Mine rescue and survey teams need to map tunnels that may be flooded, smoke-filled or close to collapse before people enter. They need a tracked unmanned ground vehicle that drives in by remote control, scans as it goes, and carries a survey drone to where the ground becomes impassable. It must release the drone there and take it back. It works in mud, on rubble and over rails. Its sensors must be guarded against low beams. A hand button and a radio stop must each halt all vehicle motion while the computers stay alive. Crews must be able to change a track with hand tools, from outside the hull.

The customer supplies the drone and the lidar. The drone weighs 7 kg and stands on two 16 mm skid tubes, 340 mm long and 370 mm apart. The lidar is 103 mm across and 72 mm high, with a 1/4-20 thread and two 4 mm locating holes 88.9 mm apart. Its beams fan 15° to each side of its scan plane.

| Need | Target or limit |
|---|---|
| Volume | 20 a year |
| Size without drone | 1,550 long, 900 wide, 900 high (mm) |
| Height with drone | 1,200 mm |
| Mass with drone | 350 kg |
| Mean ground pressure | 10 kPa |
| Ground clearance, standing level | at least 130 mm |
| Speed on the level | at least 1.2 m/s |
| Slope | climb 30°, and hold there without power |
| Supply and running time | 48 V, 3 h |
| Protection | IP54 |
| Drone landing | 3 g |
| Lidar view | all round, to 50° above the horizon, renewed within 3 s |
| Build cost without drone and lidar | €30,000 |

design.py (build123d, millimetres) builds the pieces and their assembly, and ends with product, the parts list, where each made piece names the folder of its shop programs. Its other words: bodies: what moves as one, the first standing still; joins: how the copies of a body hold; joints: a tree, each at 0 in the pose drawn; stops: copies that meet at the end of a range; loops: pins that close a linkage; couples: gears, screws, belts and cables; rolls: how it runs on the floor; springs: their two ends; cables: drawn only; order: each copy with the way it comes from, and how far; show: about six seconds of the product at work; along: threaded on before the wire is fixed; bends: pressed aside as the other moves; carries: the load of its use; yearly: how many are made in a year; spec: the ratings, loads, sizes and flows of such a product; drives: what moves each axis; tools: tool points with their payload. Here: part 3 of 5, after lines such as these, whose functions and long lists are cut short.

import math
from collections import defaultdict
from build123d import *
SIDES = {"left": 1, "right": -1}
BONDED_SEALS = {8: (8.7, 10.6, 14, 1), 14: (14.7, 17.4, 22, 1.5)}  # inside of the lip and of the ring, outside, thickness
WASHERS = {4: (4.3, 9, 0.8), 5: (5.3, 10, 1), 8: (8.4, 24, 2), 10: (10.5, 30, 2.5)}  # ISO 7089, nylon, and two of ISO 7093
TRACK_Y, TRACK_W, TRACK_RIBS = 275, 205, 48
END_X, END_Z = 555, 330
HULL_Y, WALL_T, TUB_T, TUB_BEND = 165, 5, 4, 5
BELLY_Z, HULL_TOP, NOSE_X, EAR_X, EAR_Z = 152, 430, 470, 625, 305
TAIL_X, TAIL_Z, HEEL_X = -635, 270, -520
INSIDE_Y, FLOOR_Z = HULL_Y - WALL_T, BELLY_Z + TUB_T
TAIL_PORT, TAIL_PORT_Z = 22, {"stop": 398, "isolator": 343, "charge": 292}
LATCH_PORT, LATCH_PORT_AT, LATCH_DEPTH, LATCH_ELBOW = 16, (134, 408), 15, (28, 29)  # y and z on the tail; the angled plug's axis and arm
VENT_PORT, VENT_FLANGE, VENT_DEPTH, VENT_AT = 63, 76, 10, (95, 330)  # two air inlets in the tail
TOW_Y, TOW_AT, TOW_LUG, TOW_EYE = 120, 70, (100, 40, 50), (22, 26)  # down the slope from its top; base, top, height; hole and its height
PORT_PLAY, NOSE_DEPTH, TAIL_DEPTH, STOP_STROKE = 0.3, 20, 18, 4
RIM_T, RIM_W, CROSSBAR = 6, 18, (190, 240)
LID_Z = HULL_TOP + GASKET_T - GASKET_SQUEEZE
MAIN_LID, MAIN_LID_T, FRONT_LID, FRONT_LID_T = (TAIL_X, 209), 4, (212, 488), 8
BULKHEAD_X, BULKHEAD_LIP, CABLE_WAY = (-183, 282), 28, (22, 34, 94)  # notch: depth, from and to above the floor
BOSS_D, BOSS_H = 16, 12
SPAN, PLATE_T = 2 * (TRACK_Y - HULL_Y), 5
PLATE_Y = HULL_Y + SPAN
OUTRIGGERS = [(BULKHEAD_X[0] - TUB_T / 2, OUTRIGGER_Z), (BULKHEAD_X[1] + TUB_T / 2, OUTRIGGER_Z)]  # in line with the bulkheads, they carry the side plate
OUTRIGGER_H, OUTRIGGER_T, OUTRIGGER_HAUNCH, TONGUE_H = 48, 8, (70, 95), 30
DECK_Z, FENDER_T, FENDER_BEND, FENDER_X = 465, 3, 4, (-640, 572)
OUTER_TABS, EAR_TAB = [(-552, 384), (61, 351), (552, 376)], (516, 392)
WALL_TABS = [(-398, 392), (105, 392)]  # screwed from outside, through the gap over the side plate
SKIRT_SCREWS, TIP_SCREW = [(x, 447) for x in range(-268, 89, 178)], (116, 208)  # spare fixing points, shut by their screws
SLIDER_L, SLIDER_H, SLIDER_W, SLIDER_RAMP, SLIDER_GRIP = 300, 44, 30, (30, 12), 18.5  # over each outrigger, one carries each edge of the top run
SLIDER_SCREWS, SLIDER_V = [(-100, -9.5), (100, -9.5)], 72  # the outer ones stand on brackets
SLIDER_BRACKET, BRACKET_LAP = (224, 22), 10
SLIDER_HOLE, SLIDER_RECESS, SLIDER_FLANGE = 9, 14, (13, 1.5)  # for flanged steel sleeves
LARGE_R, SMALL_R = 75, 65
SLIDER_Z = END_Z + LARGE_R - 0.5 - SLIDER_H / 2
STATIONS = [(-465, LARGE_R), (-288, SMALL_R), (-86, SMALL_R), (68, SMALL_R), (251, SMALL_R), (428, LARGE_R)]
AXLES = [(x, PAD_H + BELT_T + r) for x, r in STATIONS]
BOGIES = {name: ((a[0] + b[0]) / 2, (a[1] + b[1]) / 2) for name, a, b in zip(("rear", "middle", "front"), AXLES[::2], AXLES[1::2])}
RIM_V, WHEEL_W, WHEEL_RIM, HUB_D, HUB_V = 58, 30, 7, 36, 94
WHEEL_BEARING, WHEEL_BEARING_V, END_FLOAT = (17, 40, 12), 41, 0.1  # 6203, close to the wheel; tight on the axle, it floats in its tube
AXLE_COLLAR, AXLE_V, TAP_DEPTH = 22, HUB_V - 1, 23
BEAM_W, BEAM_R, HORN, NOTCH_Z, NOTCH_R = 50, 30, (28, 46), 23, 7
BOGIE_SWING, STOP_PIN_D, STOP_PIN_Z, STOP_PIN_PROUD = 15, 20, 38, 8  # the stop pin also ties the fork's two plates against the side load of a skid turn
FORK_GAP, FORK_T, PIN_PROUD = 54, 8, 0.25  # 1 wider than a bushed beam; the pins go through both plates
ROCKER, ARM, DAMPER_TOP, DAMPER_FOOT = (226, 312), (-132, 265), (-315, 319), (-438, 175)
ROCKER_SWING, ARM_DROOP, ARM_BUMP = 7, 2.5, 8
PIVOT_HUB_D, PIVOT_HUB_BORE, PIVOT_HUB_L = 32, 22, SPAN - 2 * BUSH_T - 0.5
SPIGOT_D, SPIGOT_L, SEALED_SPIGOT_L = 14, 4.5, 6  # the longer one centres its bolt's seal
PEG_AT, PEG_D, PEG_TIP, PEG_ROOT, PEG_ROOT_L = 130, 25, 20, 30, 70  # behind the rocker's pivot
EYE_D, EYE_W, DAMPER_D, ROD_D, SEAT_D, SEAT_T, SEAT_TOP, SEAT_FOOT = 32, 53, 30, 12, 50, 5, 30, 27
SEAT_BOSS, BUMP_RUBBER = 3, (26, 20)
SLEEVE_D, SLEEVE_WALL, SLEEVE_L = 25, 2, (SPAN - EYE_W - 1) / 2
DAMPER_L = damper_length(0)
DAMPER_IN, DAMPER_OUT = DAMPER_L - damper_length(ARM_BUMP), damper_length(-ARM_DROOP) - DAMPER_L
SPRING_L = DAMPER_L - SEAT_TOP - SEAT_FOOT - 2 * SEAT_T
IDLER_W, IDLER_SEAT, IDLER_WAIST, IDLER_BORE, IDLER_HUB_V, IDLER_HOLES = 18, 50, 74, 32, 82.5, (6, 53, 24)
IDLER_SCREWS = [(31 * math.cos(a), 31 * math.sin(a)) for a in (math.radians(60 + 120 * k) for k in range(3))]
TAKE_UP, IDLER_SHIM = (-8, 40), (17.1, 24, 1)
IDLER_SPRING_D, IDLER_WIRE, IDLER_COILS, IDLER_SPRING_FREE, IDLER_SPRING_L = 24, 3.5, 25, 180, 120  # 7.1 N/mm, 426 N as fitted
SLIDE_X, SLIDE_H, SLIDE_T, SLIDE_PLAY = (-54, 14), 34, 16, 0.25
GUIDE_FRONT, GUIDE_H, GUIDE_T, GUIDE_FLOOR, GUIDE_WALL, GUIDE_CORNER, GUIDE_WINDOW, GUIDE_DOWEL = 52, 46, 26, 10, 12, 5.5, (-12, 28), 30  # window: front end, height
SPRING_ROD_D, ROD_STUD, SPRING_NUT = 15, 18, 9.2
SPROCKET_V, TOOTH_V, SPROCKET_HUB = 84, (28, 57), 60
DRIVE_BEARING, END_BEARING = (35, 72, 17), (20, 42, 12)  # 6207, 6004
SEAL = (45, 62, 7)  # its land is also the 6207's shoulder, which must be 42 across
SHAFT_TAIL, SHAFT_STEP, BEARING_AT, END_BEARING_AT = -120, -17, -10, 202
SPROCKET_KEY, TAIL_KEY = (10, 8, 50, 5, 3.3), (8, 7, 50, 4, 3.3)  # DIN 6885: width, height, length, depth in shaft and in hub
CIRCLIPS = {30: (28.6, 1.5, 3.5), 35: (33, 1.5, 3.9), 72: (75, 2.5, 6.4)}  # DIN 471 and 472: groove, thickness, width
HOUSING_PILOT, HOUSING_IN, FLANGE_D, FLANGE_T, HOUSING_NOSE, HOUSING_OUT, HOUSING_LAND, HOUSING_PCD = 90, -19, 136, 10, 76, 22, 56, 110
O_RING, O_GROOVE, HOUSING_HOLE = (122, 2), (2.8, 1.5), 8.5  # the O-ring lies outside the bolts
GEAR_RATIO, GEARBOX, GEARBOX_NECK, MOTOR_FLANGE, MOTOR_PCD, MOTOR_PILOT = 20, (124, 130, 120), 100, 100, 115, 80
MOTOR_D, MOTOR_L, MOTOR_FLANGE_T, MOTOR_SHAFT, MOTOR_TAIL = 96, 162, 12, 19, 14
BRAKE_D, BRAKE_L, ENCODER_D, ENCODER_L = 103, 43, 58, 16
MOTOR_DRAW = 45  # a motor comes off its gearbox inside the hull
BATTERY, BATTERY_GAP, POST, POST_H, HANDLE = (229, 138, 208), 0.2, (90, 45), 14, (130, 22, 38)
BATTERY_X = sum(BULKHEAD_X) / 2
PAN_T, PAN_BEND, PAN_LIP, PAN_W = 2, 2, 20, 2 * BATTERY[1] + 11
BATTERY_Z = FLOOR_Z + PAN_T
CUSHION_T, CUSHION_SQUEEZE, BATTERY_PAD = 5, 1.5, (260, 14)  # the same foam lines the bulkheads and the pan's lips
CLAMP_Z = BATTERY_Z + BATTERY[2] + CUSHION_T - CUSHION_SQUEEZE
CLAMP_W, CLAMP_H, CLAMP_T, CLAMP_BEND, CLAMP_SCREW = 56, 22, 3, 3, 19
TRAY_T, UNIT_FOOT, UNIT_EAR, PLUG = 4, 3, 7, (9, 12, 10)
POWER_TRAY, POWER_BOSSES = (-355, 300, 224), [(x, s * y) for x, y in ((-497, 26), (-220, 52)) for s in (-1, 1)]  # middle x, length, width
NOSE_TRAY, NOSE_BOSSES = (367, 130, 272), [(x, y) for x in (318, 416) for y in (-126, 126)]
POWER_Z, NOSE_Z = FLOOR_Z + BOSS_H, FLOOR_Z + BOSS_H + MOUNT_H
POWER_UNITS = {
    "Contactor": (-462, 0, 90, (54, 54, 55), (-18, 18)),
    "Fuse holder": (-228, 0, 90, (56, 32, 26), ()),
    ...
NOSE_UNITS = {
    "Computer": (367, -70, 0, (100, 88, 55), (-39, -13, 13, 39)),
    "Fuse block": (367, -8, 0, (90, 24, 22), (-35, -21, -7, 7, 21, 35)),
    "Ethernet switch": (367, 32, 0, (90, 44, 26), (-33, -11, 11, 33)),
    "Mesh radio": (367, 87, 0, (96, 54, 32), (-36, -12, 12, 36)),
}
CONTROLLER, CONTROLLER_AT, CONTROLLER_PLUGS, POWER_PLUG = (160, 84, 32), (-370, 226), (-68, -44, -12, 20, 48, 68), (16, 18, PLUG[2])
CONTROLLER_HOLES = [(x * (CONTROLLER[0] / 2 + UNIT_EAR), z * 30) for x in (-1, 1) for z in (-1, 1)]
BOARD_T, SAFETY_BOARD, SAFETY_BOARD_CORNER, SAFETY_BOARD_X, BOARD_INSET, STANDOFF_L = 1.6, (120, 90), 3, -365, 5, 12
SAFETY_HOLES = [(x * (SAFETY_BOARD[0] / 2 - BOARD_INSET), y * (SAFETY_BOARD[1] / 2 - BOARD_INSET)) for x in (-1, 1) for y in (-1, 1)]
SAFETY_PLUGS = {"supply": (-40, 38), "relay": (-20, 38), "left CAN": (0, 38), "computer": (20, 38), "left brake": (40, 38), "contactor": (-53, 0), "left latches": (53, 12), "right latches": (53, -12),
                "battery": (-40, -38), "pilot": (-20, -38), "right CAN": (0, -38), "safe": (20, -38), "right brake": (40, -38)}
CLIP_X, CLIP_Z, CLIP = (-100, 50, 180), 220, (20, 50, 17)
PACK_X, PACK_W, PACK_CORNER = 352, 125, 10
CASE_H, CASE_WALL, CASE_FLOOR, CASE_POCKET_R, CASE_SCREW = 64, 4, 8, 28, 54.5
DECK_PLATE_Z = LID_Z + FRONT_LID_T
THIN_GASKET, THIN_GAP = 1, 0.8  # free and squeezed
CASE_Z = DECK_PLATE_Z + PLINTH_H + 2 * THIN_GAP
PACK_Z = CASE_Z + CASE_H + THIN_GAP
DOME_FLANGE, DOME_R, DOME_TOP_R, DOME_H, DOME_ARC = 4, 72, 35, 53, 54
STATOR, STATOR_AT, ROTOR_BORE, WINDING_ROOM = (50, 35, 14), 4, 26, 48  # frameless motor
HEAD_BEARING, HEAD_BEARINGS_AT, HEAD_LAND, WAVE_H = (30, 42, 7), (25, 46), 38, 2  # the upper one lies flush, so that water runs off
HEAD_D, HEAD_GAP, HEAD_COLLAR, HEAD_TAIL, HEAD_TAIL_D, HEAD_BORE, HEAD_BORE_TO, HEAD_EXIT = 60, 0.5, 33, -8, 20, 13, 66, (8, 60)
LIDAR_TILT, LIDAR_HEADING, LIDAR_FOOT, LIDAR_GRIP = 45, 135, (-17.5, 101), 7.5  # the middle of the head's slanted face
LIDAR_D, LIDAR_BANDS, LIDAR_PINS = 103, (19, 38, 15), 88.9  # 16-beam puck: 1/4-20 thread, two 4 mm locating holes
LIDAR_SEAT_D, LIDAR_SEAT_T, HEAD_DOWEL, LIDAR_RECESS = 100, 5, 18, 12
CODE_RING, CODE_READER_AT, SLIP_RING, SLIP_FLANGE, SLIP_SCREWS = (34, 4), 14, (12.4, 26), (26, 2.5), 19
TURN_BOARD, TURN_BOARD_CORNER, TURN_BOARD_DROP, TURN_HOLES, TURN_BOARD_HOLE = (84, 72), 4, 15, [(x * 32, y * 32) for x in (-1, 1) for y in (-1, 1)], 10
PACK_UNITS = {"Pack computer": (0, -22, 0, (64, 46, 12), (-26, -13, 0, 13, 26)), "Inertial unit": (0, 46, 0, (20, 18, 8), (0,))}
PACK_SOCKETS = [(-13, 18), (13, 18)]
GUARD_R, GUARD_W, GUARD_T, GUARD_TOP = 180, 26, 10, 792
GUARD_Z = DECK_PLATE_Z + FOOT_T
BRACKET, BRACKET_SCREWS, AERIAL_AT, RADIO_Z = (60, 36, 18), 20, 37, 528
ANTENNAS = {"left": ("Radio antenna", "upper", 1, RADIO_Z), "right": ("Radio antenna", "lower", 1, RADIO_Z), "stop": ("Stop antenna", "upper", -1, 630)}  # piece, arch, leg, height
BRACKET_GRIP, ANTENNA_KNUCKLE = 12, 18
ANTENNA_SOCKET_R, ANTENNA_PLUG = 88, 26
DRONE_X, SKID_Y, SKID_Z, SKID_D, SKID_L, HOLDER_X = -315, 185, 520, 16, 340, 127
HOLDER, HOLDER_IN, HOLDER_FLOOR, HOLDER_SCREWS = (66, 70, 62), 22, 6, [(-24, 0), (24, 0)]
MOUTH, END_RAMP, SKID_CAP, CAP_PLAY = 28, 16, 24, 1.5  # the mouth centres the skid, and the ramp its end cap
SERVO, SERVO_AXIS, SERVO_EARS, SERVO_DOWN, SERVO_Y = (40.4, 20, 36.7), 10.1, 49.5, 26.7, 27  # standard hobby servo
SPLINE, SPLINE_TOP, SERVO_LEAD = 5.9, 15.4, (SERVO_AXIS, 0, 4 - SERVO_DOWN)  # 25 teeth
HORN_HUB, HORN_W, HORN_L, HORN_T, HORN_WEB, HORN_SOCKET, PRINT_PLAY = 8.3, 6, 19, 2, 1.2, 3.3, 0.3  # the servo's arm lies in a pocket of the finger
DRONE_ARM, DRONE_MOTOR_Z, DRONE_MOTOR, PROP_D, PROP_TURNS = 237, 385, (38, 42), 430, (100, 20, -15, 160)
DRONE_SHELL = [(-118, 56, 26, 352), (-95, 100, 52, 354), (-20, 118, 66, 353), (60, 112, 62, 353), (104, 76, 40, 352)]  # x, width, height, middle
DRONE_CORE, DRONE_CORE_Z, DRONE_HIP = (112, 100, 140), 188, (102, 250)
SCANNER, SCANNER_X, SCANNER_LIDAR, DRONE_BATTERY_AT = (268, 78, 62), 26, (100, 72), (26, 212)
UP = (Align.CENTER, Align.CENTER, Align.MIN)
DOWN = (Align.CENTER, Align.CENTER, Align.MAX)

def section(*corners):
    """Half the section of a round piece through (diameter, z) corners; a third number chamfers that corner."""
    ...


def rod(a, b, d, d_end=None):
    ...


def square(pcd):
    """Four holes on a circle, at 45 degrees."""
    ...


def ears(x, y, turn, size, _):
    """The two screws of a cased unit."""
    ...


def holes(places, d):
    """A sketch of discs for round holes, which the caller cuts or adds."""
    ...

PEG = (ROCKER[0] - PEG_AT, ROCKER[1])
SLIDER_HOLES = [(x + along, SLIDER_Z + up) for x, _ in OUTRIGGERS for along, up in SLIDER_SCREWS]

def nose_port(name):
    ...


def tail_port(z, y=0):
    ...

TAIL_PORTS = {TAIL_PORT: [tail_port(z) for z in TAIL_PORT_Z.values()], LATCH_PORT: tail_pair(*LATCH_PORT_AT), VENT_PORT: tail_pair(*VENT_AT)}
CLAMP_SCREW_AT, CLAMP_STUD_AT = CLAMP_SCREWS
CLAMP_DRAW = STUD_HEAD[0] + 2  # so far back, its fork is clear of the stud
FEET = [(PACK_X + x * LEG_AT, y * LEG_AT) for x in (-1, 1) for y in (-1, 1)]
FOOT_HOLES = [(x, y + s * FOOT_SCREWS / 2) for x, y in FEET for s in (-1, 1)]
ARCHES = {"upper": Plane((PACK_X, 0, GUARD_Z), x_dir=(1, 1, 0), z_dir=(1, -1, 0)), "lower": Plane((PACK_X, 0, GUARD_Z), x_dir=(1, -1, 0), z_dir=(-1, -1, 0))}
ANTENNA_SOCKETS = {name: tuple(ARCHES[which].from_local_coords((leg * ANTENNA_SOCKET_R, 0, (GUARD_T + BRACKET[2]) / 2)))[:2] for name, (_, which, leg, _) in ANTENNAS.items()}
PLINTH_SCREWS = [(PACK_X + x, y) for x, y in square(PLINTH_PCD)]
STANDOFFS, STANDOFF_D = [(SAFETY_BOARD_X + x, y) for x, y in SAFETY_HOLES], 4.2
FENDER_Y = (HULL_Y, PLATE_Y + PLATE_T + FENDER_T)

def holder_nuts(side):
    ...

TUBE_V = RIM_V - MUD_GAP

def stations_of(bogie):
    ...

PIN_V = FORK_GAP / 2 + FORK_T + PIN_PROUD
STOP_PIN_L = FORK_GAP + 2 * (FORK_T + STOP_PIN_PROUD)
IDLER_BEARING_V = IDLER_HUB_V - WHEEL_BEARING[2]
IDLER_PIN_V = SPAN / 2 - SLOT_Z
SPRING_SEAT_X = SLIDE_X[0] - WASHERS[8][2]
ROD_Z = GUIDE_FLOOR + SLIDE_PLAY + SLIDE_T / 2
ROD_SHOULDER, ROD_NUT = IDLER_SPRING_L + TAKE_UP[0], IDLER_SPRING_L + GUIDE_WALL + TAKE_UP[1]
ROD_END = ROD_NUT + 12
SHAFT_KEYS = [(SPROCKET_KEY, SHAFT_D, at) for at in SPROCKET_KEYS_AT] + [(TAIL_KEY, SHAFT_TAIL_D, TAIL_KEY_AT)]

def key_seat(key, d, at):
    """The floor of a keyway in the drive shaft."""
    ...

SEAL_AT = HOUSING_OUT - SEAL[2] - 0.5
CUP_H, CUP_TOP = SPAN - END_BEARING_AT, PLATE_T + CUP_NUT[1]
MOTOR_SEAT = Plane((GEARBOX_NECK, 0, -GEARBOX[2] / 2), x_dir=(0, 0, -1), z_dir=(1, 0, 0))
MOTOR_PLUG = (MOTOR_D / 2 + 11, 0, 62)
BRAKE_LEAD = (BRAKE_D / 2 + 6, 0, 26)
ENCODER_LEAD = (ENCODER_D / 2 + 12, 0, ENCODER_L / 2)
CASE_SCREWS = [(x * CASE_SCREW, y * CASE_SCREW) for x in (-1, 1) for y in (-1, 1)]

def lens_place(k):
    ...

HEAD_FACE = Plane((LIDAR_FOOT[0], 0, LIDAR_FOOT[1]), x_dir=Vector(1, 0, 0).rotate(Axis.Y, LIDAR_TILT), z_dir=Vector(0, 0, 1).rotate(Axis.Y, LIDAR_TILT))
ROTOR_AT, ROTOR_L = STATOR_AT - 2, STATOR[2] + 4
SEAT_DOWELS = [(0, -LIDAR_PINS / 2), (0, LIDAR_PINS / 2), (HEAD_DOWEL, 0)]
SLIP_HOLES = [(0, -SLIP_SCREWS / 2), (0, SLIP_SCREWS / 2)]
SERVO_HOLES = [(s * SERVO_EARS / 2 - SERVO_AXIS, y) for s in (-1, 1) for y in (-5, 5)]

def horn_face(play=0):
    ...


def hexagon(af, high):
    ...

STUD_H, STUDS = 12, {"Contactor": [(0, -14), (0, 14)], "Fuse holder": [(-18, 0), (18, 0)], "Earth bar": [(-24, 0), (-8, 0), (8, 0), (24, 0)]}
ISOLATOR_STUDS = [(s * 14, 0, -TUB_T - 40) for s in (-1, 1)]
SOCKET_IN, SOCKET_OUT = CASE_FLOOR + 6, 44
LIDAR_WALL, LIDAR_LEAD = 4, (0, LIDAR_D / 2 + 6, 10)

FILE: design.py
def make_lidar_cap():
    with BuildPart() as cap:
        Cylinder(LIDAR_D / 2, LIDAR_BANDS[2], align=UP)
        fillet(cap.edges().group_by(Axis.Z)[-1], 5)
    return cap.part


def make_lidar_scanner():
    low, top = LIDAR_BANDS[0] - 5.9, sum(LIDAR_BANDS[:2]) - 0.1
    with BuildPart() as scanner:
        revolve(section((10.1, low), (86, low), (86, top - 2), (16, top - 2), (16, top), (0, top), (0, low + 27), (10.1, low + 27)), Axis.Z)
        with Locations((43, 0, (low + top) / 2)):
            Box(16, 56, 28, mode=Mode.SUBTRACT)  # its two lenses look out here
    return scanner.part


def antenna(d, length, lean):
    """On a hollow M10 stud; it leans toward +x from its knuckle."""
    knuckle = Vector(0, 0, ANTENNA_KNUCKLE)
    tip = knuckle + Vector(0, 0, length).rotate(Axis.Y, lean)
    with BuildPart() as part:
        Cylinder(10 / 2, BRACKET[1], align=DOWN)
        add(hexagon(14, 6))
        Cylinder(d / 2 - 0.5, knuckle.Z, align=UP)
        with Locations(knuckle):
            Sphere(d / 2 + 0.5)
        add(rod(knuckle, tip, d, 0.8 * d))
    return part.part


ROD_ANTENNA, STOP_ANTENNA = (16, 145, 8), (7, 50, 4)


def make_antenna_tip():
    with BuildPart() as tip:
        Cylinder(8, 11, align=UP)
        fillet(tip.edges(), 4)
    return tip.part


def make_servo_case():
    """The underside of its ears lies on z = 0, the output's axis is z."""
    with BuildPart() as case:
        with Locations((-SERVO_AXIS, 0, -SERVO_DOWN)):
            Box(*SERVO, align=UP)
        with BuildSketch():
            with Locations((-SERVO_AXIS, 0)):
                RectangleRounded(SERVO_EARS + 5, SERVO[1], 1.6)
            add(holes(SERVO_HOLES, 4.4), mode=Mode.SUBTRACT)
        extrude(amount=2.5)
        Cylinder(6.5, 11.6, align=UP)
        with Locations((0, 0, 11.6)):
            Hole((SPLINE + 0.1) / 2, 8)
    return case.part


def make_servo_output():
    with BuildPart() as output:
        revolve(section((0, 3.7), (SPLINE, 3.7), (SPLINE, SPLINE_TOP), (3, SPLINE_TOP), (3, SPLINE_TOP - 4.8), (0, SPLINE_TOP - 4.8)), Axis.Z)
    return output.part


def make_servo_horn():
    """The underside of its arm lies on z = 0."""
    with BuildPart() as horn:
        extrude(horn_face(), amount=HORN_T)
        with Locations((0, 0, HORN_T - HORN_WEB)):
            Cylinder(HORN_HUB / 2, HORN_SOCKET, align=DOWN)
            Cylinder(SPLINE / 2, HORN_SOCKET, align=DOWN, mode=Mode.SUBTRACT)  # the spline's teeth are drawn plain here and on the servo
        Hole(3.1 / 2)
    return horn.part


# Bought: the drone, which faces aft
DRONE_MOTORS = [(x * DRONE_ARM, y * DRONE_ARM) for x, y in ((1, 1), (-1, 1), (-1, -1), (1, -1))]
SHELL_TOP = max(middle + high / 2 for _, _, high, middle in DRONE_SHELL) + 4
GPS_MAST, GPS_Z, HANGER = (92, 52), 505, (-6, 62)


def make_drone_airframe():
    hip_y, hip_z = DRONE_HIP
    with BuildPart() as frame:
        for x, width, high, middle in DRONE_SHELL:
            with BuildSketch(Plane.YZ.offset(x)):
                with Locations((0, middle)):
                    RectangleRounded(width, high, 0.35 * high)
        loft()
        with BuildSketch(Plane.XY.offset(DRONE_CORE_Z)):
            RectangleRounded(*DRONE_CORE[:2], 14)
        extrude(amount=DRONE_CORE[2] + 15)
        with Locations((0, 0, SHELL_TOP)):
            Box(70, 56, 24, align=DOWN)  # seat of the upper gimbal
        with BuildSketch(Plane.XY.offset(288)):  # bracket of the lower gimbal
            with Locations((-135, 0)):
                RectangleRounded(180, 70, 25)
                with Locations((-30, 0)):
                    Circle(22, mode=Mode.SUBTRACT)
        extrude(amount=8)
        for s in (-1, 1):
            add([rod((-150, s * 28, 292), (-92, s * 22, 345), 10), rod((-205, s * 20, 282), (-205, s * 20, 306), 14)])
            add([rod((0, s * 40, hip_z + 22), (0, s * (hip_y + 6), hip_z - 2), 30), rod((0, s * (hip_y - 6), hip_z + 18), (0, s * (hip_y + 11), hip_z - 34), 27)])
            add([rod((0, s * hip_y, hip_z), (0, s * SKID_Y, 0), 15), rod((-SKID_L / 2, s * SKID_Y, 0), (SKID_L / 2, s * SKID_Y, 0), SKID_D), rod((-24, s * SKID_Y, 0), (24, s * SKID_Y, 0), 23)])
            add([rod((e * (HOLDER_X + HOLDER[0] / 2 + CAP_PLAY), s * SKID_Y, 0), (e * (SKID_L / 2 + 8), s * SKID_Y, 0), SKID_CAP) for e in (-1, 1)])
            add([rod((HANGER[0], s * HANGER[1], DRONE_CORE_Z + 6), (HANGER[0], s * HANGER[1], DRONE_SHELL[2][3]), 9), rod((HANGER[0], 0, DRONE_CORE_Z + 8), (HANGER[0], s * (HANGER[1] + 8), DRONE_CORE_Z + 8), 14)])  # hanger of the scanner
        for x, y in DRONE_MOTORS:
            root, pod = Vector(0.12 * x, 0.12 * y, 338), Vector(x, y, DRONE_MOTOR_Z - 17)
            along = lambda share: root + (pod - root) * share
            add([rod(root, pod, 21), rod(along(0.05), along(0.4), 33, 28), rod(along(0.82), along(0.97), 27)])
            add(rod(pod - Vector(0, 0, 15), (x, y, DRONE_MOTOR_Z), 44))
            add(rod((1.06 * x, 1.06 * y, DRONE_MOTOR_Z - 6), (1.05 * x, 1.05 * y, DRONE_MOTOR_Z - 110), 16, 10))  # antenna
        add(rod((GPS_MAST[0] - 20, GPS_MAST[1] - 20, 360), (*GPS_MAST, 420), 7))
        add(rod((*GPS_MAST, 415), (*GPS_MAST, GPS_Z), 9))
    return frame.part


def make_drone_motor():
    d, high = DRONE_MOTOR
    with BuildPart() as stator:
        revolve(section((0, 0), (d, 0), (d, 10), (d - 6, 10), (d - 6, high - 6), (0, high - 6)), Axis.Z)
    return stator.part


def make_drone_propeller():
    """With the motor's bell, which carries it; it lifts when it turns anticlockwise."""
    d, high = DRONE_MOTOR
    blade = [(8, 16, 7, 0), (35, 30, 4, 18), (75, 44, 3, 15), (150, 32, 2.5, 9), (PROP_D / 2, 10, 2, 6)]  # radius, chord, thickness, pitch angle
    with BuildPart() as prop:
        for r, chord, t, angle in blade:
            with BuildSketch(Plane.YZ.offset(r)):
                with Locations((0, high + 7 + r / 40)):
                    Ellipse(chord / 2, t / 2, rotation=angle)
        add(loft().rotate(Axis.Z, 180))
        revolve(section((d - 5.8, 10.2), (d, 10.2), (d, high, 3), (26, high), (26, high + 13, 3), (0, high + 13), (0, high - 5.8), (d - 5.8, high - 5.8)), Axis.Z)
    return prop.part


def make_drone_counter_propeller():
    """For the two motors that turn clockwise."""
    with BuildPart() as prop:
        add(make_drone_propeller())
        mirror(about=Plane.XZ, mode=Mode.REPLACE)
    return prop.part


def make_drone_battery():
    with BuildPart() as battery:
        Box(56, 50, 88, align=(Align.MIN, Align.CENTER, Align.MIN))
        fillet(battery.edges().filter_by(Axis.X), 6)
        with Locations((56, 0, 44)):
            Box(3, 18, 60, mode=Mode.SUBTRACT)
    return battery.part


def make_drone_scanner():
    length, width, high = SCANNER
    with BuildPart() as scanner:
        with BuildSketch(Plane.YZ.offset(-length / 2)):
            with Locations((0, -high / 2 - 6)):
                RectangleRounded(width, high, 14)
        extrude(amount=length - 50)
        with BuildSketch(Plane.YZ.offset(length / 2 - 50)):
            with Locations((0, -high / 2 + 2)):
                RectangleRounded(width - 14, high - 14, 10)
        extrude(amount=50)
        Box(130, 56, 8, align=DOWN)
        with Locations((30, 0, -high - 4)):
            Box(80, 44, 14, align=DOWN)
        add(rod((length / 2 - 5, 0, -42), (length / 2 + 228, 0, -38), 11, 6))  # radio antenna
    return scanner.part


def make_drone_lidar():
    d, high = SCANNER_LIDAR
    with BuildPart() as lidar:
        Cylinder(d / 2, high - 26)
        with Locations((d / 2 - 4, 0)):
            Box(12, 40, 36)
    return lidar.part


def make_drone_lidar_cap():
    with BuildPart() as cap:
        Cylinder(SCANNER_LIDAR[0] / 2, 13, align=UP)
        fillet(cap.edges().group_by(Axis.Z)[-1], 4)
    return cap.part


def make_drone_gimbal():
    with BuildPart() as gimbal:
        with GridLocations(54, 42, 2, 2):
            Cylinder(7, 12, align=UP)
        with BuildSketch(Plane.XY.offset(10)):
            RectangleRounded(104, 70, 22)
        extrude(amount=9)
    return gimbal.part


def make_drone_camera():
    with BuildPart() as camera:
        with Locations((0, 0, 76)):
            Box(72, 70, 66)
        fillet(camera.edges(), 20)
        Cylinder(19, 36, align=UP)
        add([rod((0, 0, 20), (30, 46, 44), 16), rod((30, 46, 38), (6, 46, 84), 17), rod((0, -46, 78), (0, 56, 78), 36), rod((-52, 0, 72), (0, 0, 72), 40)])
    return camera.part


def make_drone_gps():
    with BuildPart() as puck:
        Cylinder(16, 14, align=UP)
        fillet(puck.edges().group_by(Axis.Z)[-1], 7)
    return puck.part


# Assembly. The functions below follow the order of work: each puts its copies in place and notes their joins and joints.
# Screws without a locking patch are set in medium threadlocker, which also seals those that are tapped through a wall of the hull or pack.
PLACES, BODIES, TERMINALS = defaultdict(list), defaultdict(list), {}
JOINS, JOINTS, STOPS, LOOPS, COUPLES, SPRINGS, BENDS, DRIVES, CABLES, ROLLERS = ([] for _ in range(10))
FLIP = Rot(180, 0, 0)


def numbers(vector):
    return [round(v, 4) for v in vector]


def z_of(place):
    return Plane(place).z_dir


def at(place, z):
    return place * Pos(0, 0, z)


def on(place, spots, z=0):
    return [place * Pos(x, y, z) for x, y in spots]


def ends(middle, z):
    """The same place at both ends of a shaft, each looking outward."""
    return [at(middle, z), at(middle * FLIP, z)]


def beside(side, spot, y):
    """At (x, z) on one side, y from the middle, looking outward."""
    return Location(Plane((spot[0], side * y, spot[1]), x_dir=(1, 0, 0), z_dir=(0, side, 0)))


def upright(side, y, t=0, spot=(0, 0)):
    """For a plate that is drawn as seen from the right, with its inner face y from the middle."""
    return Location(Plane((spot[0], side * (y + t / 2) + t / 2, spot[1]), x_dir=(1, 0, 0), z_dir=(0, -1, 0)))


def put(name, place, body):
    PLACES[name].append(place)
    BODIES[body].append(f"{name}-{len(PLACES[name])}")
    return BODIES[body][-1]


class Group:
    """A sub-assembly that is built on the bench, and the body that it belongs to."""

    def __init__(self, name, body="hull"):
        self.name, self.body, self.steps = name, body, []

    def step(self, copies, *moves):
        """The moves lead from its place outward."""
        way = {"path": [numbers(move) for move in moves]} if len(moves) > 1 else {}
        if len(moves) == 1:
            way = {"from": numbers(Vector(moves[0]).normalized()), "travel": round(Vector(moves[0]).length, 1)}
        self.steps.append({"put": copies, **way})

    def fit(self, name, places, *moves, body=None, join=None):
        """A move that is a number runs along the piece's own z. join is (how, copy, ...)."""
        copies, steps = [], defaultdict(list)
        for place in places if isinstance(places, list) else [places]:
            copies.append(put(name, place, body or self.body))
            steps[tuple(tuple(numbers(z_of(place) * move if isinstance(move, (int, float)) else move)) for move in moves)].append(copies[-1])
            if join:
                JOINS.extend([copies[-1], other, join[0]] for other in join[1:])
        for way, together in steps.items():
            self.step(together, *way)
        return copies if isinstance(places, list) else copies[0]

    def unit(self, parts, *moves):
        """The (name, place, body) parts of something bought, which go in together."""
        copies = [put(*part) for part in parts]
        self.step(list(copies), *moves)
        return copies

    def bearing(self, name, place, travel, inner, outer):
        return self.unit([(f"{name} inner ring", place, inner), (f"{name} outer ring", place, outer)], z_of(place) * travel)

    def take(self, other, *moves):
        self.steps.append({"group": other.name, "steps": other.steps})
        self.step([f"@{other.name}"], *moves)


def joint(name, parent, place, kind="hinge", axis=None, **more):
    JOINTS.append({"name": name, "type": kind, "on": parent, "moves": name, "at": numbers(place.position), "axis": numbers(axis or z_of(place)), **more})


def across(name, parent, side, spot, **more):
    """A hinge across the track."""
    joint(name, parent, beside(side, spot, TRACK_Y), axis=(0, 1, 0), **more)


def stops(name, limits, *between):
    STOPS.extend({"joint": name, "at": limit, "between": list(between)} for limit in limits)


def drive(name, by, rated, peak, speed, **more):
    DRIVES.append({"joint": name, "by": by, "rated": rated, "peak": peak, "speed": speed, **more})


def terminal(place, spot=(0, 0, 0), way=(0, 0, 1)):
    plane = Plane(place)
    return plane.from_local_coords(spot), plane.from_local_coords(way) - plane.origin


def fit_units(group, floor, units):
    for name, (x, y, turn, size, plugs) in units.items():
        place = floor * Pos(x, y) * Rot(0, 0, turn)
        group.fit(name, place, 30)
        TERMINALS[name] = [terminal(place, (*stud, size[2] + STUD_H)) for stud in STUDS.get(name, ())] + [terminal(place, (x, 0, size[2] + PLUG[2])) for x in plugs]
    group.fit("Unit screw", on(floor, [hole for unit in units.values() for hole in ears(*unit)], UNIT_FOOT), 12)

def weld_hull():
    """MIG welded in a jig, sealed all round, then tapped and powder coated."""
    hull = Group("hull")
    tub = hull.fit("Hull tub", Pos())
    hull.fit("Weld boss", on(Pos(), POWER_BOSSES + NOSE_BOSSES, FLOOR_Z), 20, join=("weld", tub))
    hull.fit("Battery pan", Pos(BATTERY_X, 0, FLOOR_Z), 300, join=("weld", tub))
    walls = hull.fit("Bulkhead", [Location((x, 0, FLOOR_Z), (0, 0, turn)) for x, turn in zip(BULKHEAD_X, (180, 0))], 300, join=("weld", tub))
    lips = Pos(BATTERY_X, 0, CLAMP_Z)
    hull.fit("Weld boss", lips * Pos(*CLAMP_SCREW_AT, -TUB_T - BOSS_H), -10, join=("weld", walls[0]))
    hull.fit("Clamp stud", lips * Pos(*CLAMP_STUD_AT), 15, join=("weld", walls[1]))
    slope = Plane((TAIL_X, 0, TAIL_Z), x_dir=(HEEL_X - TAIL_X, 0, BELLY_Z - TAIL_Z), z_dir=(0, 1, 0))
    hull.fit("Tow lug", [Location(slope) * Pos(TOW_AT, 0, side * TOW_Y - OUTRIGGER_T / 2) for side in SIDES.values()], slope.y_dir * 10, join=("weld", tub))
    sides = []
    for side in SIDES.values():
        sides.append(hull.fit("Hull side", upright(side, INSIDE_Y, WALL_T), (0, side * 30, 0), join=("weld", tub, *walls)))
        hull.fit("Stop peg", beside(side, PEG, HULL_Y), 10, join=("weld", sides[-1]))
        for x, z in OUTRIGGERS:
            outrigger = hull.fit("Outrigger", at(Location(Plane((x, side * HULL_Y, z), x_dir=(0, side, 0), z_dir=(side, 0, 0))), -OUTRIGGER_T / 2), (0, side * 10, 0), join=("weld", sides[-1]))
            hull.fit("Slider bracket", upright(side, TRACK_Y + SLIDER_V - WALL_T, WALL_T, (x, SLIDER_Z)), (0, 0, 2 * BRACKET_LAP), join=("weld", outrigger))
    hull.fit("Hull rim", Pos(0, 0, HULL_TOP - RIM_T), 20, join=("weld", tub, *sides))
    return hull, sides


def fit_sealed(group, bolt, d, place, *moves):
    """A bolt through the hull's wall, with a bonded seal under its flange."""
    pair = Group(f"{bolt} with seal {len(PLACES[bolt]) + 1}")
    pair.fit(bolt, at(place, BONDED_SEALS[d][3]))
    pair.unit([(f"M{d} seal {part}", place, "hull") for part in ("ring", "lip")], z_of(place) * -35)
    group.take(pair, z_of(place) * moves[0], *moves[1:])


def fit_bolts(group, places, body=None):
    """M8 bolts, each on a large washer that spreads its load and covers a wide hole."""
    group.fit("Pivot washer", places, 5, body=body)
    group.fit("Pivot bolt", [at(place, WASHERS[8][2]) for place in places], 20, body=body)


def fit_sliders(robot, side, y):
    """One over each outrigger, with its back y from the middle."""
    robot.fit("Track slider", [upright(side, y + SLIDER_W / 2, spot=(x, SLIDER_Z)) * Rot(0, 90 + 90 * side, 0) for x, _ in OUTRIGGERS], SLIDER_W + 5)
    robot.fit("Slider sleeve", [beside(side, spot, y) for spot in SLIDER_HOLES], SLIDER_W + 5)
    robot.fit("Slider screw", [beside(side, spot, y + SLIDER_GRIP + SLIDER_FLANGE[1]) for spot in SLIDER_HOLES], SLIDER_W + 10)


def fit_side_fittings(robot, side, wall):
    for pivot in (ROCKER, ARM, DAMPER_TOP):
        robot.fit("Pivot shaft", beside(side, pivot, TRACK_Y), 12)
        fit_sealed(robot, "Axle bolt", 14, beside(side, pivot, INSIDE_Y) * FLIP, 45, (35, 0, 0), (0, 0, 200))
    peg = f"Stop peg-{len(PLACES['Stop buffer']) + 1}"
    robot.fit("Stop buffer", beside(side, PEG, HULL_Y + PEG_ROOT_L), SPAN - PEG_ROOT_L + 5, join=("glue", peg))
    fit_sliders(robot, side, HULL_Y)
    robot.fit("Cable clip", [beside(side, (x, CLIP_Z), INSIDE_Y) * FLIP for x in CLIP_X], 30, (0, 0, 300), join=("glue", wall))


def fit_panel_units(robot):
    def nutted(name, place, nut_name, travel, *way_in):
        robot.fit(name, place, travel)
        robot.fit(nut_name, at(place, -TUB_T) * FLIP, *way_in or [travel - TUB_T - 2])

    from_above = 40, (0, 0, 200)
    for name, port in (("Nose camera", "camera"), ("Nose lamp", "lamp")):
        nutted(name, Location(nose_port(port)), "Nose nut", NOSE_DEPTH + 4)
        TERMINALS[name] = [terminal(Location(nose_port(port)), (0, 0, -NOSE_DEPTH), (0, 0, -1))]
    port = Location(tail_port(TAIL_PORT_Z["charge"]))
    nutted("Charge socket", port, "Panel nut", TAIL_DEPTH + 4, *from_above)
    TERMINALS["Charge socket"] = [terminal(port, (x, y, -TAIL_DEPTH), (0, 0, -1)) for x, y in ((-5, 2), (5, 2), (0, -6))]
    for name, vent, latches in zip(SIDES, TAIL_PORTS[VENT_PORT], map(Location, TAIL_PORTS[LATCH_PORT])):
        robot.fit("Vent gasket", Location(vent), 5)
        robot.fit("Vent", at(Location(vent), THIN_GAP), VENT_DEPTH + 4)
        robot.fit("Vent nut", at(Location(vent), -TUB_T) * FLIP, *from_above)
        nutted("Latch socket", latches, "Socket nut", LATCH_DEPTH + 4)
        TERMINALS[f"{name} latch socket"] = [terminal(latches, (0, *LATCH_ELBOW[::-1]), (0, 1, 0)), terminal(latches, (0, 0, -LATCH_DEPTH), (0, 0, -1))]

    port = Location(tail_port(TAIL_PORT_Z["stop"]))
    body, head = robot.unit([("Stop button", port, "hull"), ("Stop button head", at(port, 5 + STOP_STROKE), "stop button")], z_of(port) * 20)
    robot.fit("Panel nut", at(port, -TUB_T) * FLIP, 15)
    robot.fit("Stop contacts", port, -10)
    joint("stop button", "hull", port, "slide", range=[-STOP_STROKE, 0], holds_by=[head, body])
    TERMINALS["Stop contacts"] = [terminal(port, (-5, y, -47), (0, 0, -1)) for y in (12, -12)]


def fit_isolator(robot):
    port = Location(tail_port(TAIL_PORT_Z["isolator"]))
    body, shaft = robot.unit([("Isolator", port, "hull"), ("Isolator shaft", port, "isolator")], z_of(port) * -26, (54, 0, 0), (0, 0, 150))
    robot.fit("Panel nut", port, 15)
    robot.fit("Isolator knob", port, 12, body="isolator")
    robot.fit("Hub screw", at(port, 18), 22, body="isolator")
    joint("isolator", "hull", port, range=[0, 90], holds_by=[shaft, body])
    TERMINALS["Isolator"] = [terminal(port, stud, (0, 0, -1)) for stud in ISOLATOR_STUDS]


def fit_electrics(robot):
    tray, top = Group("power tray"), Pos(0, 0, POWER_Z + TRAY_T)
    plate = tray.fit("Power tray", Pos(0, 0, POWER_Z))
    tray.fit("Board standoff", on(Pos(), STANDOFFS, POWER_Z), -STANDOFF_L - 2, join=("press", plate))
    fit_units(tray, top, POWER_UNITS)
    board = Pos(SAFETY_BOARD_X, 0, POWER_Z + STANDOFF_L)
    tray.fit("Safety board", board, 10)
    tray.fit("Board screw", on(board, SAFETY_HOLES, BOARD_T), 10)
    TERMINALS["Safety board"] = {name: terminal(board, (*spot, BOARD_T)) for name, spot in SAFETY_PLUGS.items()}
    robot.take(tray, (0, 0, 20), (-12, 0, 0), (0, 0, 280))
    robot.fit("Tray screw", on(top, POWER_BOSSES), 15)

    tray, top = Group("nose tray"), Pos(0, 0, NOSE_Z + TRAY_T)
    robot.fit("Tray mount", on(Pos(), NOSE_BOSSES, POWER_Z), 15)
    tray.fit("Nose tray", Pos(0, 0, NOSE_Z))
    fit_units(tray, top, NOSE_UNITS)
    robot.take(tray, (0, 0, 5), (11, 0, 0), (0, 0, 280))
    robot.fit("Tray screw", on(top, NOSE_BOSSES), 15)

    for name, side in SIDES.items():
        wall = beside(side, CONTROLLER_AT, INSIDE_Y) * FLIP
        robot.fit("Motor controller", wall, 10, (0, 0, 40), 20, (0, 0, 230))
        robot.fit("Unit screw", on(wall, CONTROLLER_HOLES, UNIT_FOOT), 30, (0, 0, 260))
        TERMINALS[f"{name} controller"] = [terminal(wall, (x, 0, CONTROLLER[2] + PLUG[2])) for x in CONTROLLER_PLUGS]


def fit_drive(robot, name, side):
    """Gearmotor inside, shaft housing outside; the same four bolts hold both to the hull's side."""
    sprocket, rotor, wall = f"{name} sprocket", f"{name} motor", beside(side, (-END_X, END_Z), HULL_Y)
    box = at(wall, -WALL_T)
    seat = box * Location(MOTOR_SEAT)
    brake, encoder = at(seat, MOTOR_L), at(seat, MOTOR_L + BRAKE_L)
    gearmotor = Group(f"{name} gearmotor")
    _, output, pinion = gearmotor.unit([("Gearbox case", box, "hull"), ("Gearbox output", box, sprocket), ("Gearbox input", seat, rotor)])
    motor = gearmotor.unit([("Motor stator", seat, "hull"), ("Motor rotor", seat, rotor), ("Brake coil", brake, "hull"), ("Brake disc", brake, rotor), ("Motor encoder", encoder, "hull")], (MOTOR_DRAW, 0, 0))
    for x, y in square(MOTOR_PCD):
        gearmotor.fit("Motor screw", seat * Pos(x, y, MOTOR_FLANGE_T), 28, terminal(seat, way=(x, y, 0))[1])
    robot.take(gearmotor, (10, -side * 22, 0), (0, 0, 180))
    TERMINALS[f"{name} motor"] = [terminal(seat, MOTOR_PLUG), terminal(brake, BRAKE_LEAD, (1, 0, 0)), terminal(encoder, ENCODER_LEAD, (1, 0, 0))]

    unit = Group(f"{name} shaft housing")
    housing = unit.fit("Shaft housing", wall)
    inner, outer = unit.bearing("Drive bearing", at(wall, BEARING_AT), -30, sprocket, "hull")
    unit.fit("Housing circlip", at(wall, BEARING_AT - CIRCLIPS[72][1]), -15, join=("snap", housing))
    unit.fit("Shaft seal", at(wall, SEAL_AT + SEAL[2]) * FLIP, -10, join=("press", housing))
    shaft = unit.fit("Drive shaft", wall, 150, body=sprocket, join=("press", inner))
    unit.fit("Shaft circlip", at(wall, BEARING_AT - CIRCLIPS[35][1]), -115, body=sprocket, join=("snap", shaft))
    for key, d, z in SHAFT_KEYS:
        unit.fit("Sprocket key" if key is SPROCKET_KEY else "Gearbox key", wall * Location(key_seat(key, d, z)), 10, body=sprocket, join=("press", shaft))
    unit.fit("Housing O-ring", at(wall, O_GROOVE[1] - O_RING[1] / 2), -130)
    JOINS.append([outer, housing, "press"])
    robot.take(unit, z_of(wall) * 130)
    for place in on(wall, square(HOUSING_PCD), FLANGE_T):
        fit_sealed(robot, "Housing bolt", 8, place, 35)

    across(sprocket, "hull", side, (-END_X, END_Z))
    joint(rotor, "hull", seat)
    COUPLES.append({"follows": rotor, "drive": sprocket, "ratio": side * GEAR_RATIO, "between": [pinion, output], "unit": True})
    drive(sprocket, motor[:2], 110, 220, 1050, brake=True)
    return shaft


def axle_body(name, station):
    return f"{name} wheel {station + 1}"


def fit_wheel(group, name, side, station, end):
    """end: 0 for the outer wheel of an axle, 1 for the inner."""
    middle = ends(beside(side, AXLES[station], TRACK_Y), 0)[end]
    wheel = group.fit("Large wheel" if STATIONS[station][1] == LARGE_R else "Small wheel", middle, 90, body=axle_body(name, station))
    group.fit("Axle washer", at(middle, HUB_V), 25, body=axle_body(name, station))
    group.fit("Axle bolt", at(middle, HUB_V + WASHERS[10][2]), 25, body=axle_body(name, station))
    return wheel


def build_bogie(name, side, bogie):
    body, middle = f"{name} {bogie} bogie", beside(side, BOGIES[bogie], TRACK_Y)
    group = Group(body, body)
    beam_copy = group.fit("Middle beam" if bogie == "middle" else "End beam", upright(side, TRACK_Y, spot=BOGIES[bogie]) * Rot(0, 180 if bogie == "rear" else 0, 0))
    group.fit("Pivot bush", ends(middle, BEAM_W / 2), 20, join=("press", beam_copy))
    for station in stations_of(bogie):
        wheel, centre = axle_body(name, station), beside(side, AXLES[station], TRACK_Y)
        group.fit("Axle tube", centre, -TUBE_V - BEAM_W, join=("press", beam_copy))
        near, far = ends(centre, WHEEL_BEARING_V)
        rings = [group.bearing("Wheel bearing", far, 20, wheel, body)]
        axle = group.fit("Wheel axle", centre, AXLE_V + TUBE_V + 5, body=wheel)
        rings.append(group.bearing("Wheel bearing", near, AXLE_V - WHEEL_BEARING_V + 5, wheel, body))
        JOINS.extend([inner, axle, "press"] for inner, _ in rings)
    return group, beam_copy


def weld_fork(name, side, kind, pivot, bogies, limits):
    """A rocker or trailing arm: two plates, MIG welded to a hub and to the stop pins."""
    body, middle = f"{name} {kind}", beside(side, pivot, TRACK_Y)
    fork = Group(body, body)
    hub = fork.fit("Pivot hub", middle)
    plates = [fork.fit(f"{kind.capitalize()} plate", upright(side, TRACK_Y + way * (FORK_GAP + FORK_T) / 2 - FORK_T / 2, FORK_T, pivot), (0, side * way * 90, 0), join=("weld", hub)) for way in (-1, 1)]
    pins = fork.fit("Stop pin", [beside(side, (BOGIES[b][0], BOGIES[b][1] + STOP_PIN_Z), TRACK_Y) for b in bogies], STOP_PIN_L, join=("weld", *plates))
    fork.fit("Pivot bush", ends(middle, PIVOT_HUB_L / 2), 20, join=("press", hub))
    across(body, "hull", side, pivot, range=limits, holds_by="load")
    return fork, plates[0], dict(zip(bogies, pins))


def fit_pin(fork, middle):
    fork.fit("Bogie pin", middle, 2 * PIN_V + 30)
    fit_bolts(fork, ends(middle, PIN_V))


def fit_bogies(fork, name, side, pins):
    for bogie, pin in pins.items():
        group, beam_copy = build_bogie(name, side, bogie)
        fork.take(group, (0, 0, -110))
        fit_pin(fork, beside(side, BOGIES[bogie], TRACK_Y))
        across(group.name, fork.name, side, BOGIES[bogie], range=[-BOGIE_SWING, BOGIE_SWING], holds_by="load")
        stops(group.name, (-BOGIE_SWING, BOGIE_SWING), beam_copy, pin)
        for station in stations_of(bogie):
            fit_wheel(fork, name, side, station, 1)
            across(axle_body(name, station), group.name, side, AXLES[station])


def fit_suspension(robot, name, side):
    outward = Vector(0, side, 0)
    rocker, plate, pins = weld_fork(name, side, "rocker", ROCKER, ("middle", "front"), [-ROCKER_SWING, ROCKER_SWING])
    fit_bogies(rocker, name, side, pins)
    stops(rocker.name, (-ROCKER_SWING, ROCKER_SWING), plate, f"Stop buffer-{len(PLACES['Rocker plate']) // 2}")
    robot.take(rocker, outward * (SPAN + 10))

    arm, _, pins = weld_fork(name, side, "arm", ARM, ("rear",), [-ARM_DROOP, ARM_BUMP])
    top, foot = beside(side, DAMPER_TOP, TRACK_Y), beside(side, DAMPER_FOOT, TRACK_Y)
    along = (foot.position - top.position).normalized()
    line = Location(Plane(top.position, x_dir=along.cross(outward), z_dir=along))
    damper, piston = f"{name} damper", f"{name} damper rod"
    parts = [("Damper body", line, damper), ("Damper rod", line, piston), ("Damper spring", at(line, SEAT_TOP + SEAT_T), damper)]
    body, rod_copy, spring, rubber = arm.unit(parts + [("Damper buffer", at(line, DAMPER_L - SEAT_FOOT - SEAT_T - SEAT_BOSS) * FLIP, piston)], along * -200)
    BENDS.append([rubber, body])
    fit_pin(arm, foot)
    fit_bogies(arm, name, side, pins)
    across(damper, "hull", side, DAMPER_TOP)
    joint(piston, damper, line, "slide", range=[-round(DAMPER_IN, 2), round(DAMPER_OUT, 2)])
    stops(arm.name, (-ARM_DROOP, ARM_BUMP), rod_copy, body)
    LOOPS.append({"between": [piston, arm.name], "at": numbers(foot.position), "axis": [0, 1, 0]})
    SPRINGS.append({"copy": spring, "from": [damper, numbers(at(line, SEAT_TOP + SEAT_T).position)], "to": [piston, numbers(at(line, SEAT_TOP + SEAT_T + SPRING_L).position)]})
    robot.fit("Damper sleeve", beside(side, DAMPER_TOP, HULL_Y), SPAN + 10)
    robot.take(arm, outward * (SPAN + 10))
    robot.fit("Damper sleeve", beside(side, DAMPER_TOP, PLATE_Y - SLEEVE_L), SLEEVE_L + 10)


def fit_guide(group, middle, slide, axle):
    """One end of the idler's axle. To change the track, the nut is run down the rod and draws the slide back; the pin is driven in and out from below."""
    back = at(middle, SPAN / 2) * FLIP
    seat = back * Location((SPRING_SEAT_X, 0, ROD_Z), (0, -90, 0))
    number = len(PLACES["Idler guide"]) + 1
    tensioner, plunger = Group(f"tensioner {number}", slide), Group(f"plunger {number}", slide)
    block = plunger.fit("Idler slide", at(back, GUIDE_FLOOR + SLIDE_PLAY))
    plunger.fit("Pivot washer", at(seat, -WASHERS[8][2]), 5)
    rod_copy = plunger.fit("Spring rod", seat, ROD_STUD + 5)
    spring = plunger.fit("Idler spring", seat, ROD_END + 5)
    guide = tensioner.fit("Idler guide", back, body="hull")
    tensioner.fit("Guide dowel", back * Pos(GUIDE_DOWEL, 0, -SPIGOT_L), -14, body="hull", join=("press", guide))
    tensioner.take(plunger, z_of(back) * GUIDE_T)
    nut_copy = tensioner.fit("Spring nut", at(seat, ROD_NUT), 15)
    group.fit("Idler shim", at(middle, IDLER_HUB_V), 25, body=slide)
    group.take(tensioner, z_of(middle) * 25)
    pin = Plane(at(middle, IDLER_PIN_V).position, x_dir=(z_of(middle).Y, 0, 0), z_dir=(0, 0, -1))
    group.fit("Idler pin", Location(pin), GUIDE_H + 2, body=slide, join=("press", axle, block))
    SPRINGS.append({"copy": spring, "from": [slide, numbers(seat.position)], "to": ["hull", numbers(at(seat, IDLER_SPRING_L).position)]})
    return guide, rod_copy, nut_copy


def fit_idler_wheel(group, middle, body):
    wheel = group.fit("Idler wheel", at(middle, RIM_V), 50, body=body)
    group.fit("Idler screw", on(middle, IDLER_SCREWS, RIM_V + IDLER_W), 35, body=body)
    return wheel


def fit_track(robot, name, side, shaft):
    """Inner wheels first; the track slides on over them, and the outer wheels shut it in."""
    idler, slide, sprocket, outward = f"{name} idler", f"{name} tensioner", f"{name} sprocket", Vector(0, side, 0)
    outer, inner = ends(beside(side, (END_X, END_Z), TRACK_Y), 0)
    group = Group(idler, idler)
    hub = group.fit("Idler hub", outer)
    rings = [group.bearing("Wheel bearing", at(inner, IDLER_BEARING_V), 15, slide, idler)]
    axle = group.fit("Idler axle", outer, 190, body=slide)
    rings.append(group.bearing("Wheel bearing", at(outer, IDLER_BEARING_V), 30, slide, idler))
    JOINS.extend([ring_out, hub, "press"] for _, ring_out in rings)
    fit_idler_wheel(group, inner, idler)
    guide, rod_copy, nut_copy = fit_guide(group, inner, slide, axle)
    robot.take(group, outward * 10)
    fit_bolts(robot, [beside(side, (END_X, END_Z), INSIDE_Y) * FLIP])

    halves = ends(beside(side, (-END_X, END_Z), TRACK_Y), 0)
    robot.fit("Sprocket", halves[1], outward * 200, body=sprocket)
    track = robot.fit("Track", upright(side, TRACK_Y), outward * (SPAN + 10))
    driver = robot.fit("Sprocket", halves[0], 110, body=sprocket)
    robot.fit("Shaft circlip", at(halves[0], SPROCKET_V), 25, body=sprocket, join=("snap", shaft))
    wheels = {axle_body(name, station): fit_wheel(robot, name, side, station, 0) for station in range(len(STATIONS))}
    ROLLERS.append([axle_body(name, 0), wheels[axle_body(name, 0)]])
    wheels[idler] = fit_idler_wheel(robot, outer, idler)
    fit_sliders(robot, side, TRACK_Y + SLIDER_V)
    fit_guide(robot, outer, slide, axle)

    joint(slide, "hull", outer, "slide", (1, 0, 0), range=list(TAKE_UP), holds_by="load")
    stops(slide, TAKE_UP[:1], rod_copy, guide)
    stops(slide, TAKE_UP[1:], nut_copy, guide)
    across(idler, slide, side, (END_X, END_Z))
    COUPLES.extend({"follows": body, "drive": sprocket, "between": [wheel, driver], "belt": track} for body in wheels for wheel in BODIES[body] if " wheel-" in wheel)


def fit_covers(robot, name, side):
    """The side plate hangs on the outriggers and carries the outer ends of all shafts; the fender ties its top to the hull. Both come off from outside."""
    group, sprocket, cup = Group(f"{name} side plate"), f"{name} sprocket", beside(side, (-END_X, END_Z), PLATE_Y)
    robot.bearing("End bearing", at(cup, -CUP_H), 20, sprocket, "hull")
    fit_bolts(robot, [at(cup, END_BEARING[2] - CUP_H)], sprocket)
    robot.fit("Bearing cup", cup, 30)
    plate = group.fit("Side plate", upright(side, PLATE_Y, PLATE_T))
    cleats = [beside(side, spot, PLATE_Y) * FLIP for spot in OUTRIGGERS] + [beside(side, PEG, PLATE_Y) * FLIP * Rot(0, 0, 90)]
    group.fit("Plate cleat", cleats, 10, join=("weld", plate))
    group.fit("Fender nut", [beside(side, tab, PLATE_Y) * FLIP for tab in OUTER_TABS + [TIP_SCREW]], 5, join=("press", plate))
    group.fit("Fender screw", beside(side, TIP_SCREW, PLATE_Y + PLATE_T), 15)
    robot.take(group, (0, side * 30, 0))
    fit_bolts(robot, [beside(side, spot, PLATE_Y + PLATE_T) for spot in (ROCKER, ARM, DAMPER_TOP, (END_X, END_Z))])
    robot.fit("Cup nut", at(cup, PLATE_T), 15)

    group = Group(f"{name} fender")
    sheet = group.fit(f"{name.capitalize()} fender", Pos())
    group.fit("Fender nut", [beside(side, EAR_TAB, HULL_Y + FENDER_T)] + [beside(side, spot, FENDER_Y[1] - FENDER_T) * FLIP for spot in SKIRT_SCREWS], 5, join=("press", sheet))
    group.fit("Holder nut", [place * FLIP for place in on(Pos(), holder_nuts(side), DECK_Z - FENDER_T)], 5, join=("press", sheet))
    robot.take(group, (0, 0, 140))
    robot.fit("Fender screw", [beside(side, spot, FENDER_Y[1]) for spot in OUTER_TABS + SKIRT_SCREWS], 15)
    robot.fit("Fender screw", [beside(side, tab, HULL_Y + FENDER_T) for tab in WALL_TABS], SPAN + 20)
    robot.fit("Web bolt", beside(side, EAR_TAB, INSIDE_Y) * FLIP, 20)


def fit_batteries(robot):
    """Four in series, posts outward, between foam pads; the front pair slides in under the rim's crossbar."""
    low = FLOOR_Z + PAN_LIP - BATTERY_PAD[1] / 2 - 1
    for k, (x, way) in enumerate(zip(BULKHEAD_X, (1, -1)), 1):
        robot.fit("Battery pad", Location(Plane((x, 0, low), x_dir=(0, 1, 0), z_dir=(way, 0, 0))), 100, (0, 0, 300), join=("glue", f"Bulkhead-{k}"))
    for side in SIDES.values():
        robot.fit("Battery pad", beside(side, (BATTERY_X, low), PAN_W / 2 - PAN_T) * FLIP, 30, (0, 0, 300), join=("glue", "Battery pan-1"))
    for end, moves in ((1, [(0, 0, 3), (-100, 0, 0), (0, 0, 290)]), (-1, [(0, 0, 290)])):
        for side in SIDES.values():
            place = Location((BATTERY_X + end * (BATTERY[0] + BATTERY_GAP) / 2, side * (BATTERY[1] + BATTERY_GAP) / 2, BATTERY_Z), (0, 0, 90 - 90 * side))
            robot.fit("Battery", place, *moves)
    clamp, place = Group("battery clamp"), Pos(BATTERY_X, 0, CLAMP_Z)
    bar = clamp.fit("Battery clamp", place)
    clamp.fit("Battery cushion", at(place, -CUSHION_T), -5, join=("glue", bar))
    robot.take(clamp, (-CLAMP_DRAW, 0, 0), (0, 0, 8), (-110, 0, 0), (0, 0, 80))
    robot.fit("Clamp screw", place * Pos(*CLAMP_SCREW_AT, CLAMP_T), 20)


def build_turntable():
    """The dome with its motor, bearings, slip ring, board, cameras and lidar."""
    group, base = Group("turntable"), Pos(PACK_X, 0, PACK_Z)
    turned = base * Rot(0, 0, LIDAR_HEADING)
    dome = group.fit("Pack dome", base)
    low = group.bearing("Head bearing", at(base, HEAD_BEARINGS_AT[0]), -35, "turntable", "hull")
    group.fit("Wave washer", at(base, HEAD_BEARINGS_AT[1] - WAVE_H), 15)
    spindle = Group("lidar head", "turntable")  # the upper bearing is pressed on first; the lower one is then backed through the stator's empty seat
    head = spindle.fit("Lidar head", turned)
    high = spindle.bearing("Head bearing", at(base, HEAD_BEARINGS_AT[1]), -65, "turntable", "hull")
    group.take(spindle, (0, 0, 65))
    JOINS.extend([[head, low[0], "press"], [head, high[0], "press"], [low[1], dome, "press"]])
    group.fit("Head circlip", at(turned, HEAD_BEARINGS_AT[0] - CIRCLIPS[30][1]), -35, body="turntable", join=("snap", head))
    stator = group.fit("Turntable stator", at(base, STATOR_AT), -35, join=("glue", dome))
    rotor = group.fit("Turntable rotor", at(base, ROTOR_AT), -30, body="turntable", join=("glue", head))
    group.fit("Code ring", at(base, HEAD_TAIL), -10, body="turntable", join=("glue", head))
    group.fit("Head grommet", turned * Location((0, HEAD_D / 2 - 0.5, HEAD_EXIT[1]), (90, 0, 0)), -15, body="turntable", join=("press", head))
    group.fit("Pack camera", [base * Location(lens_place(k)) for k in range(4)], 25, join=("glue", dome))
    group.fit("Board pillar", on(base * FLIP, TURN_HOLES), 10)
    joint("turntable", "hull", base)
    drive("turntable", [stator, rotor], 0.42, 0.47, 180)  # the peak is what 12 V drive through its 12 ohm winding

    card, back = Group("turntable board"), at(base, -TURN_BOARD_DROP)
    board = card.fit("Turntable board", back * FLIP)
    card.fit("Code reader", back * Pos(CODE_READER_AT, 0), 10, join=("solder", board))
    _, slip = card.unit([("Slip ring stator", back, "hull"), ("Slip ring rotor", back, "turntable")], (0, 0, 10))
    card.fit("Board screw", on(back * FLIP, SLIP_HOLES, BOARD_T), 10)
    card.fit("Slip ring bush", at(back, SLIP_RING[1] + 0.2), 10, body="turntable", join=("press", slip, head))
    group.take(card, (0, 0, -35))
    group.fit("Board screw", on(back * FLIP, TURN_HOLES, BOARD_T), 10)

    face = turned * Location(HEAD_FACE)
    seat, foot = Group("lidar seat", "turntable"), at(face, LIDAR_SEAT_T)
    plate = seat.fit("Lidar seat", face)
    for pin, place in zip(("Lidar dowel", "Diamond pin"), on(face, SEAT_DOWELS[:2])):
        seat.fit(pin, place, 12, join=("press", plate))
    seat.fit("Lidar dowel", on(face, SEAT_DOWELS[2:], -LIDAR_SEAT_T), -12, join=("press", plate))
    group.take(seat, z_of(face) * 10)
    bands = [("Lidar base", foot, "turntable"), ("Lidar window", at(foot, LIDAR_BANDS[0]), "turntable"), ("Lidar cap", at(foot, sum(LIDAR_BANDS[:2])), "turntable")]
    lidar = group.unit(bands + [("Lidar scanner", foot, "scanner")], z_of(face) * 10)
    group.fit("Lidar screw", at(face, -LIDAR_GRIP) * FLIP, 40, body="turntable")
    joint("scanner", "turntable", foot)
    drive("scanner", [lidar[0], lidar[3]], 0.02, 0.05, 7200)
    TERMINALS["Lidar"] = [terminal(foot, LIDAR_LEAD, (0, 1, 0)), terminal(turned, (0, HEAD_D / 2, HEAD_EXIT[1]), (0, 1, 0)), terminal(back, (0, 0, SLIP_RING[1] + 6.2))]
    return group


def build_front_lid():
    group, top = Group("front lid"), Pos(0, 0, DECK_PLATE_Z)
    group.fit("Front lid", Pos(0, 0, LID_Z))
    for name, place in zip(ANTENNA_SOCKETS, on(top, ANTENNA_SOCKETS.values())):
        group.fit("Antenna socket", place, ANTENNA_PLUG + FRONT_LID_T + 5)
        TERMINALS[f"{name} antenna socket"] = [terminal(place, (0, 0, ANTENNA_PLUG)), terminal(place, (0, 0, -FRONT_LID_T - ANTENNA_PLUG), (0, 0, -1))]
    group.fit("Plinth gasket", top * Pos(PACK_X, 0), 10)
    group.fit("Pack plinth", top * Pos(PACK_X, 0, THIN_GAP), 10)
    case, floor = Group("pack case"), Pos(PACK_X, 0, CASE_Z)
    group.fit("Plinth gasket", at(floor, -THIN_GAP), 10)
    case.fit("Pack case", floor)
    sockets = [place * FLIP for place in on(floor, PACK_SOCKETS)]
    case.fit("Pack socket", sockets, 20)
    TERMINALS["Pack socket"] = [terminal(place, (0, 0, z), (0, 0, z / abs(z))) for z in (SOCKET_OUT, -SOCKET_IN) for place in sockets]
    fit_units(case, at(floor, CASE_FLOOR), PACK_UNITS)
    group.take(case, (0, 0, 50))
    group.fit("Plinth screw", [place * FLIP for place in on(Pos(), PLINTH_SCREWS, LID_Z)], 80)
    group.fit("Pack gasket", at(floor, CASE_H), 10)
    group.take(build_turntable(), (0, 0, 30))
    group.fit("Pack screw", on(Pos(PACK_X, 0, PACK_Z), CASE_SCREWS, DOME_FLANGE), 15)
    return group

def fit_guard(robot):
    """TIG welded at the lap and the feet, then powder coated."""
    guard, faces = Group("guard"), {name: Location(plane.offset(-GUARD_T / 2)) for name, plane in ARCHES.items()}
    lower = guard.fit("Lower arch", faces["lower"])
    arches = {-1: lower, 1: guard.fit("Upper arch", faces["upper"], (0, 0, 30), join=("weld", lower))}
    for x, y in FEET:
        guard.fit("Guard foot", Pos(x, y, DECK_PLATE_Z), -10, join=("weld", arches[round(math.copysign(1, (x - PACK_X) * y))]))
    robot.take(guard, (0, 0, 340))
    robot.fit("Front lid screw", on(Pos(), FOOT_HOLES, GUARD_Z), 20)
    for name, (piece, which, leg, z) in ANTENNAS.items():
        place = faces[which] * Pos(leg * (GUARD_R - GUARD_W / 2), z - GUARD_Z, GUARD_T) * Rot(0, 0, 90 - 90 * leg)
        robot.fit("Antenna bracket", place, 10)
        robot.fit("Bracket screw", on(place, [(0, s * BRACKET_SCREWS / 2) for s in (-1, 1)], BRACKET_GRIP), 30)
        stud = Location(Plane((place * Pos(AERIAL_AT, 0, BRACKET[2] / 2)).position + Vector(0, 0, BRACKET[1] / 2), x_dir=Plane(place).x_dir))
        parts = [(piece, stud, "hull")]
        if piece == "Stop antenna":
            parts.append(("Antenna tip", at(stud, ANTENNA_KNUCKLE) * Rot(0, STOP_ANTENNA[2], 0) * Pos(0, 0, STOP_ANTENNA[1]), "hull"))
        robot.unit(parts, (0, 0, BRACKET[1] + 4))
        TERMINALS[f"{name} antenna"] = [terminal(stud, (0, 0, -BRACKET[1]), (0, 0, -1))]


def fit_lid_screws(robot, screw, spots, z):
    """Each head is sealed by a nylon washer."""
    robot.fit("Lid washer", on(Pos(), spots, z), 5)
    robot.fit(screw, on(Pos(), spots, z + WASHERS[5][2]), 20)
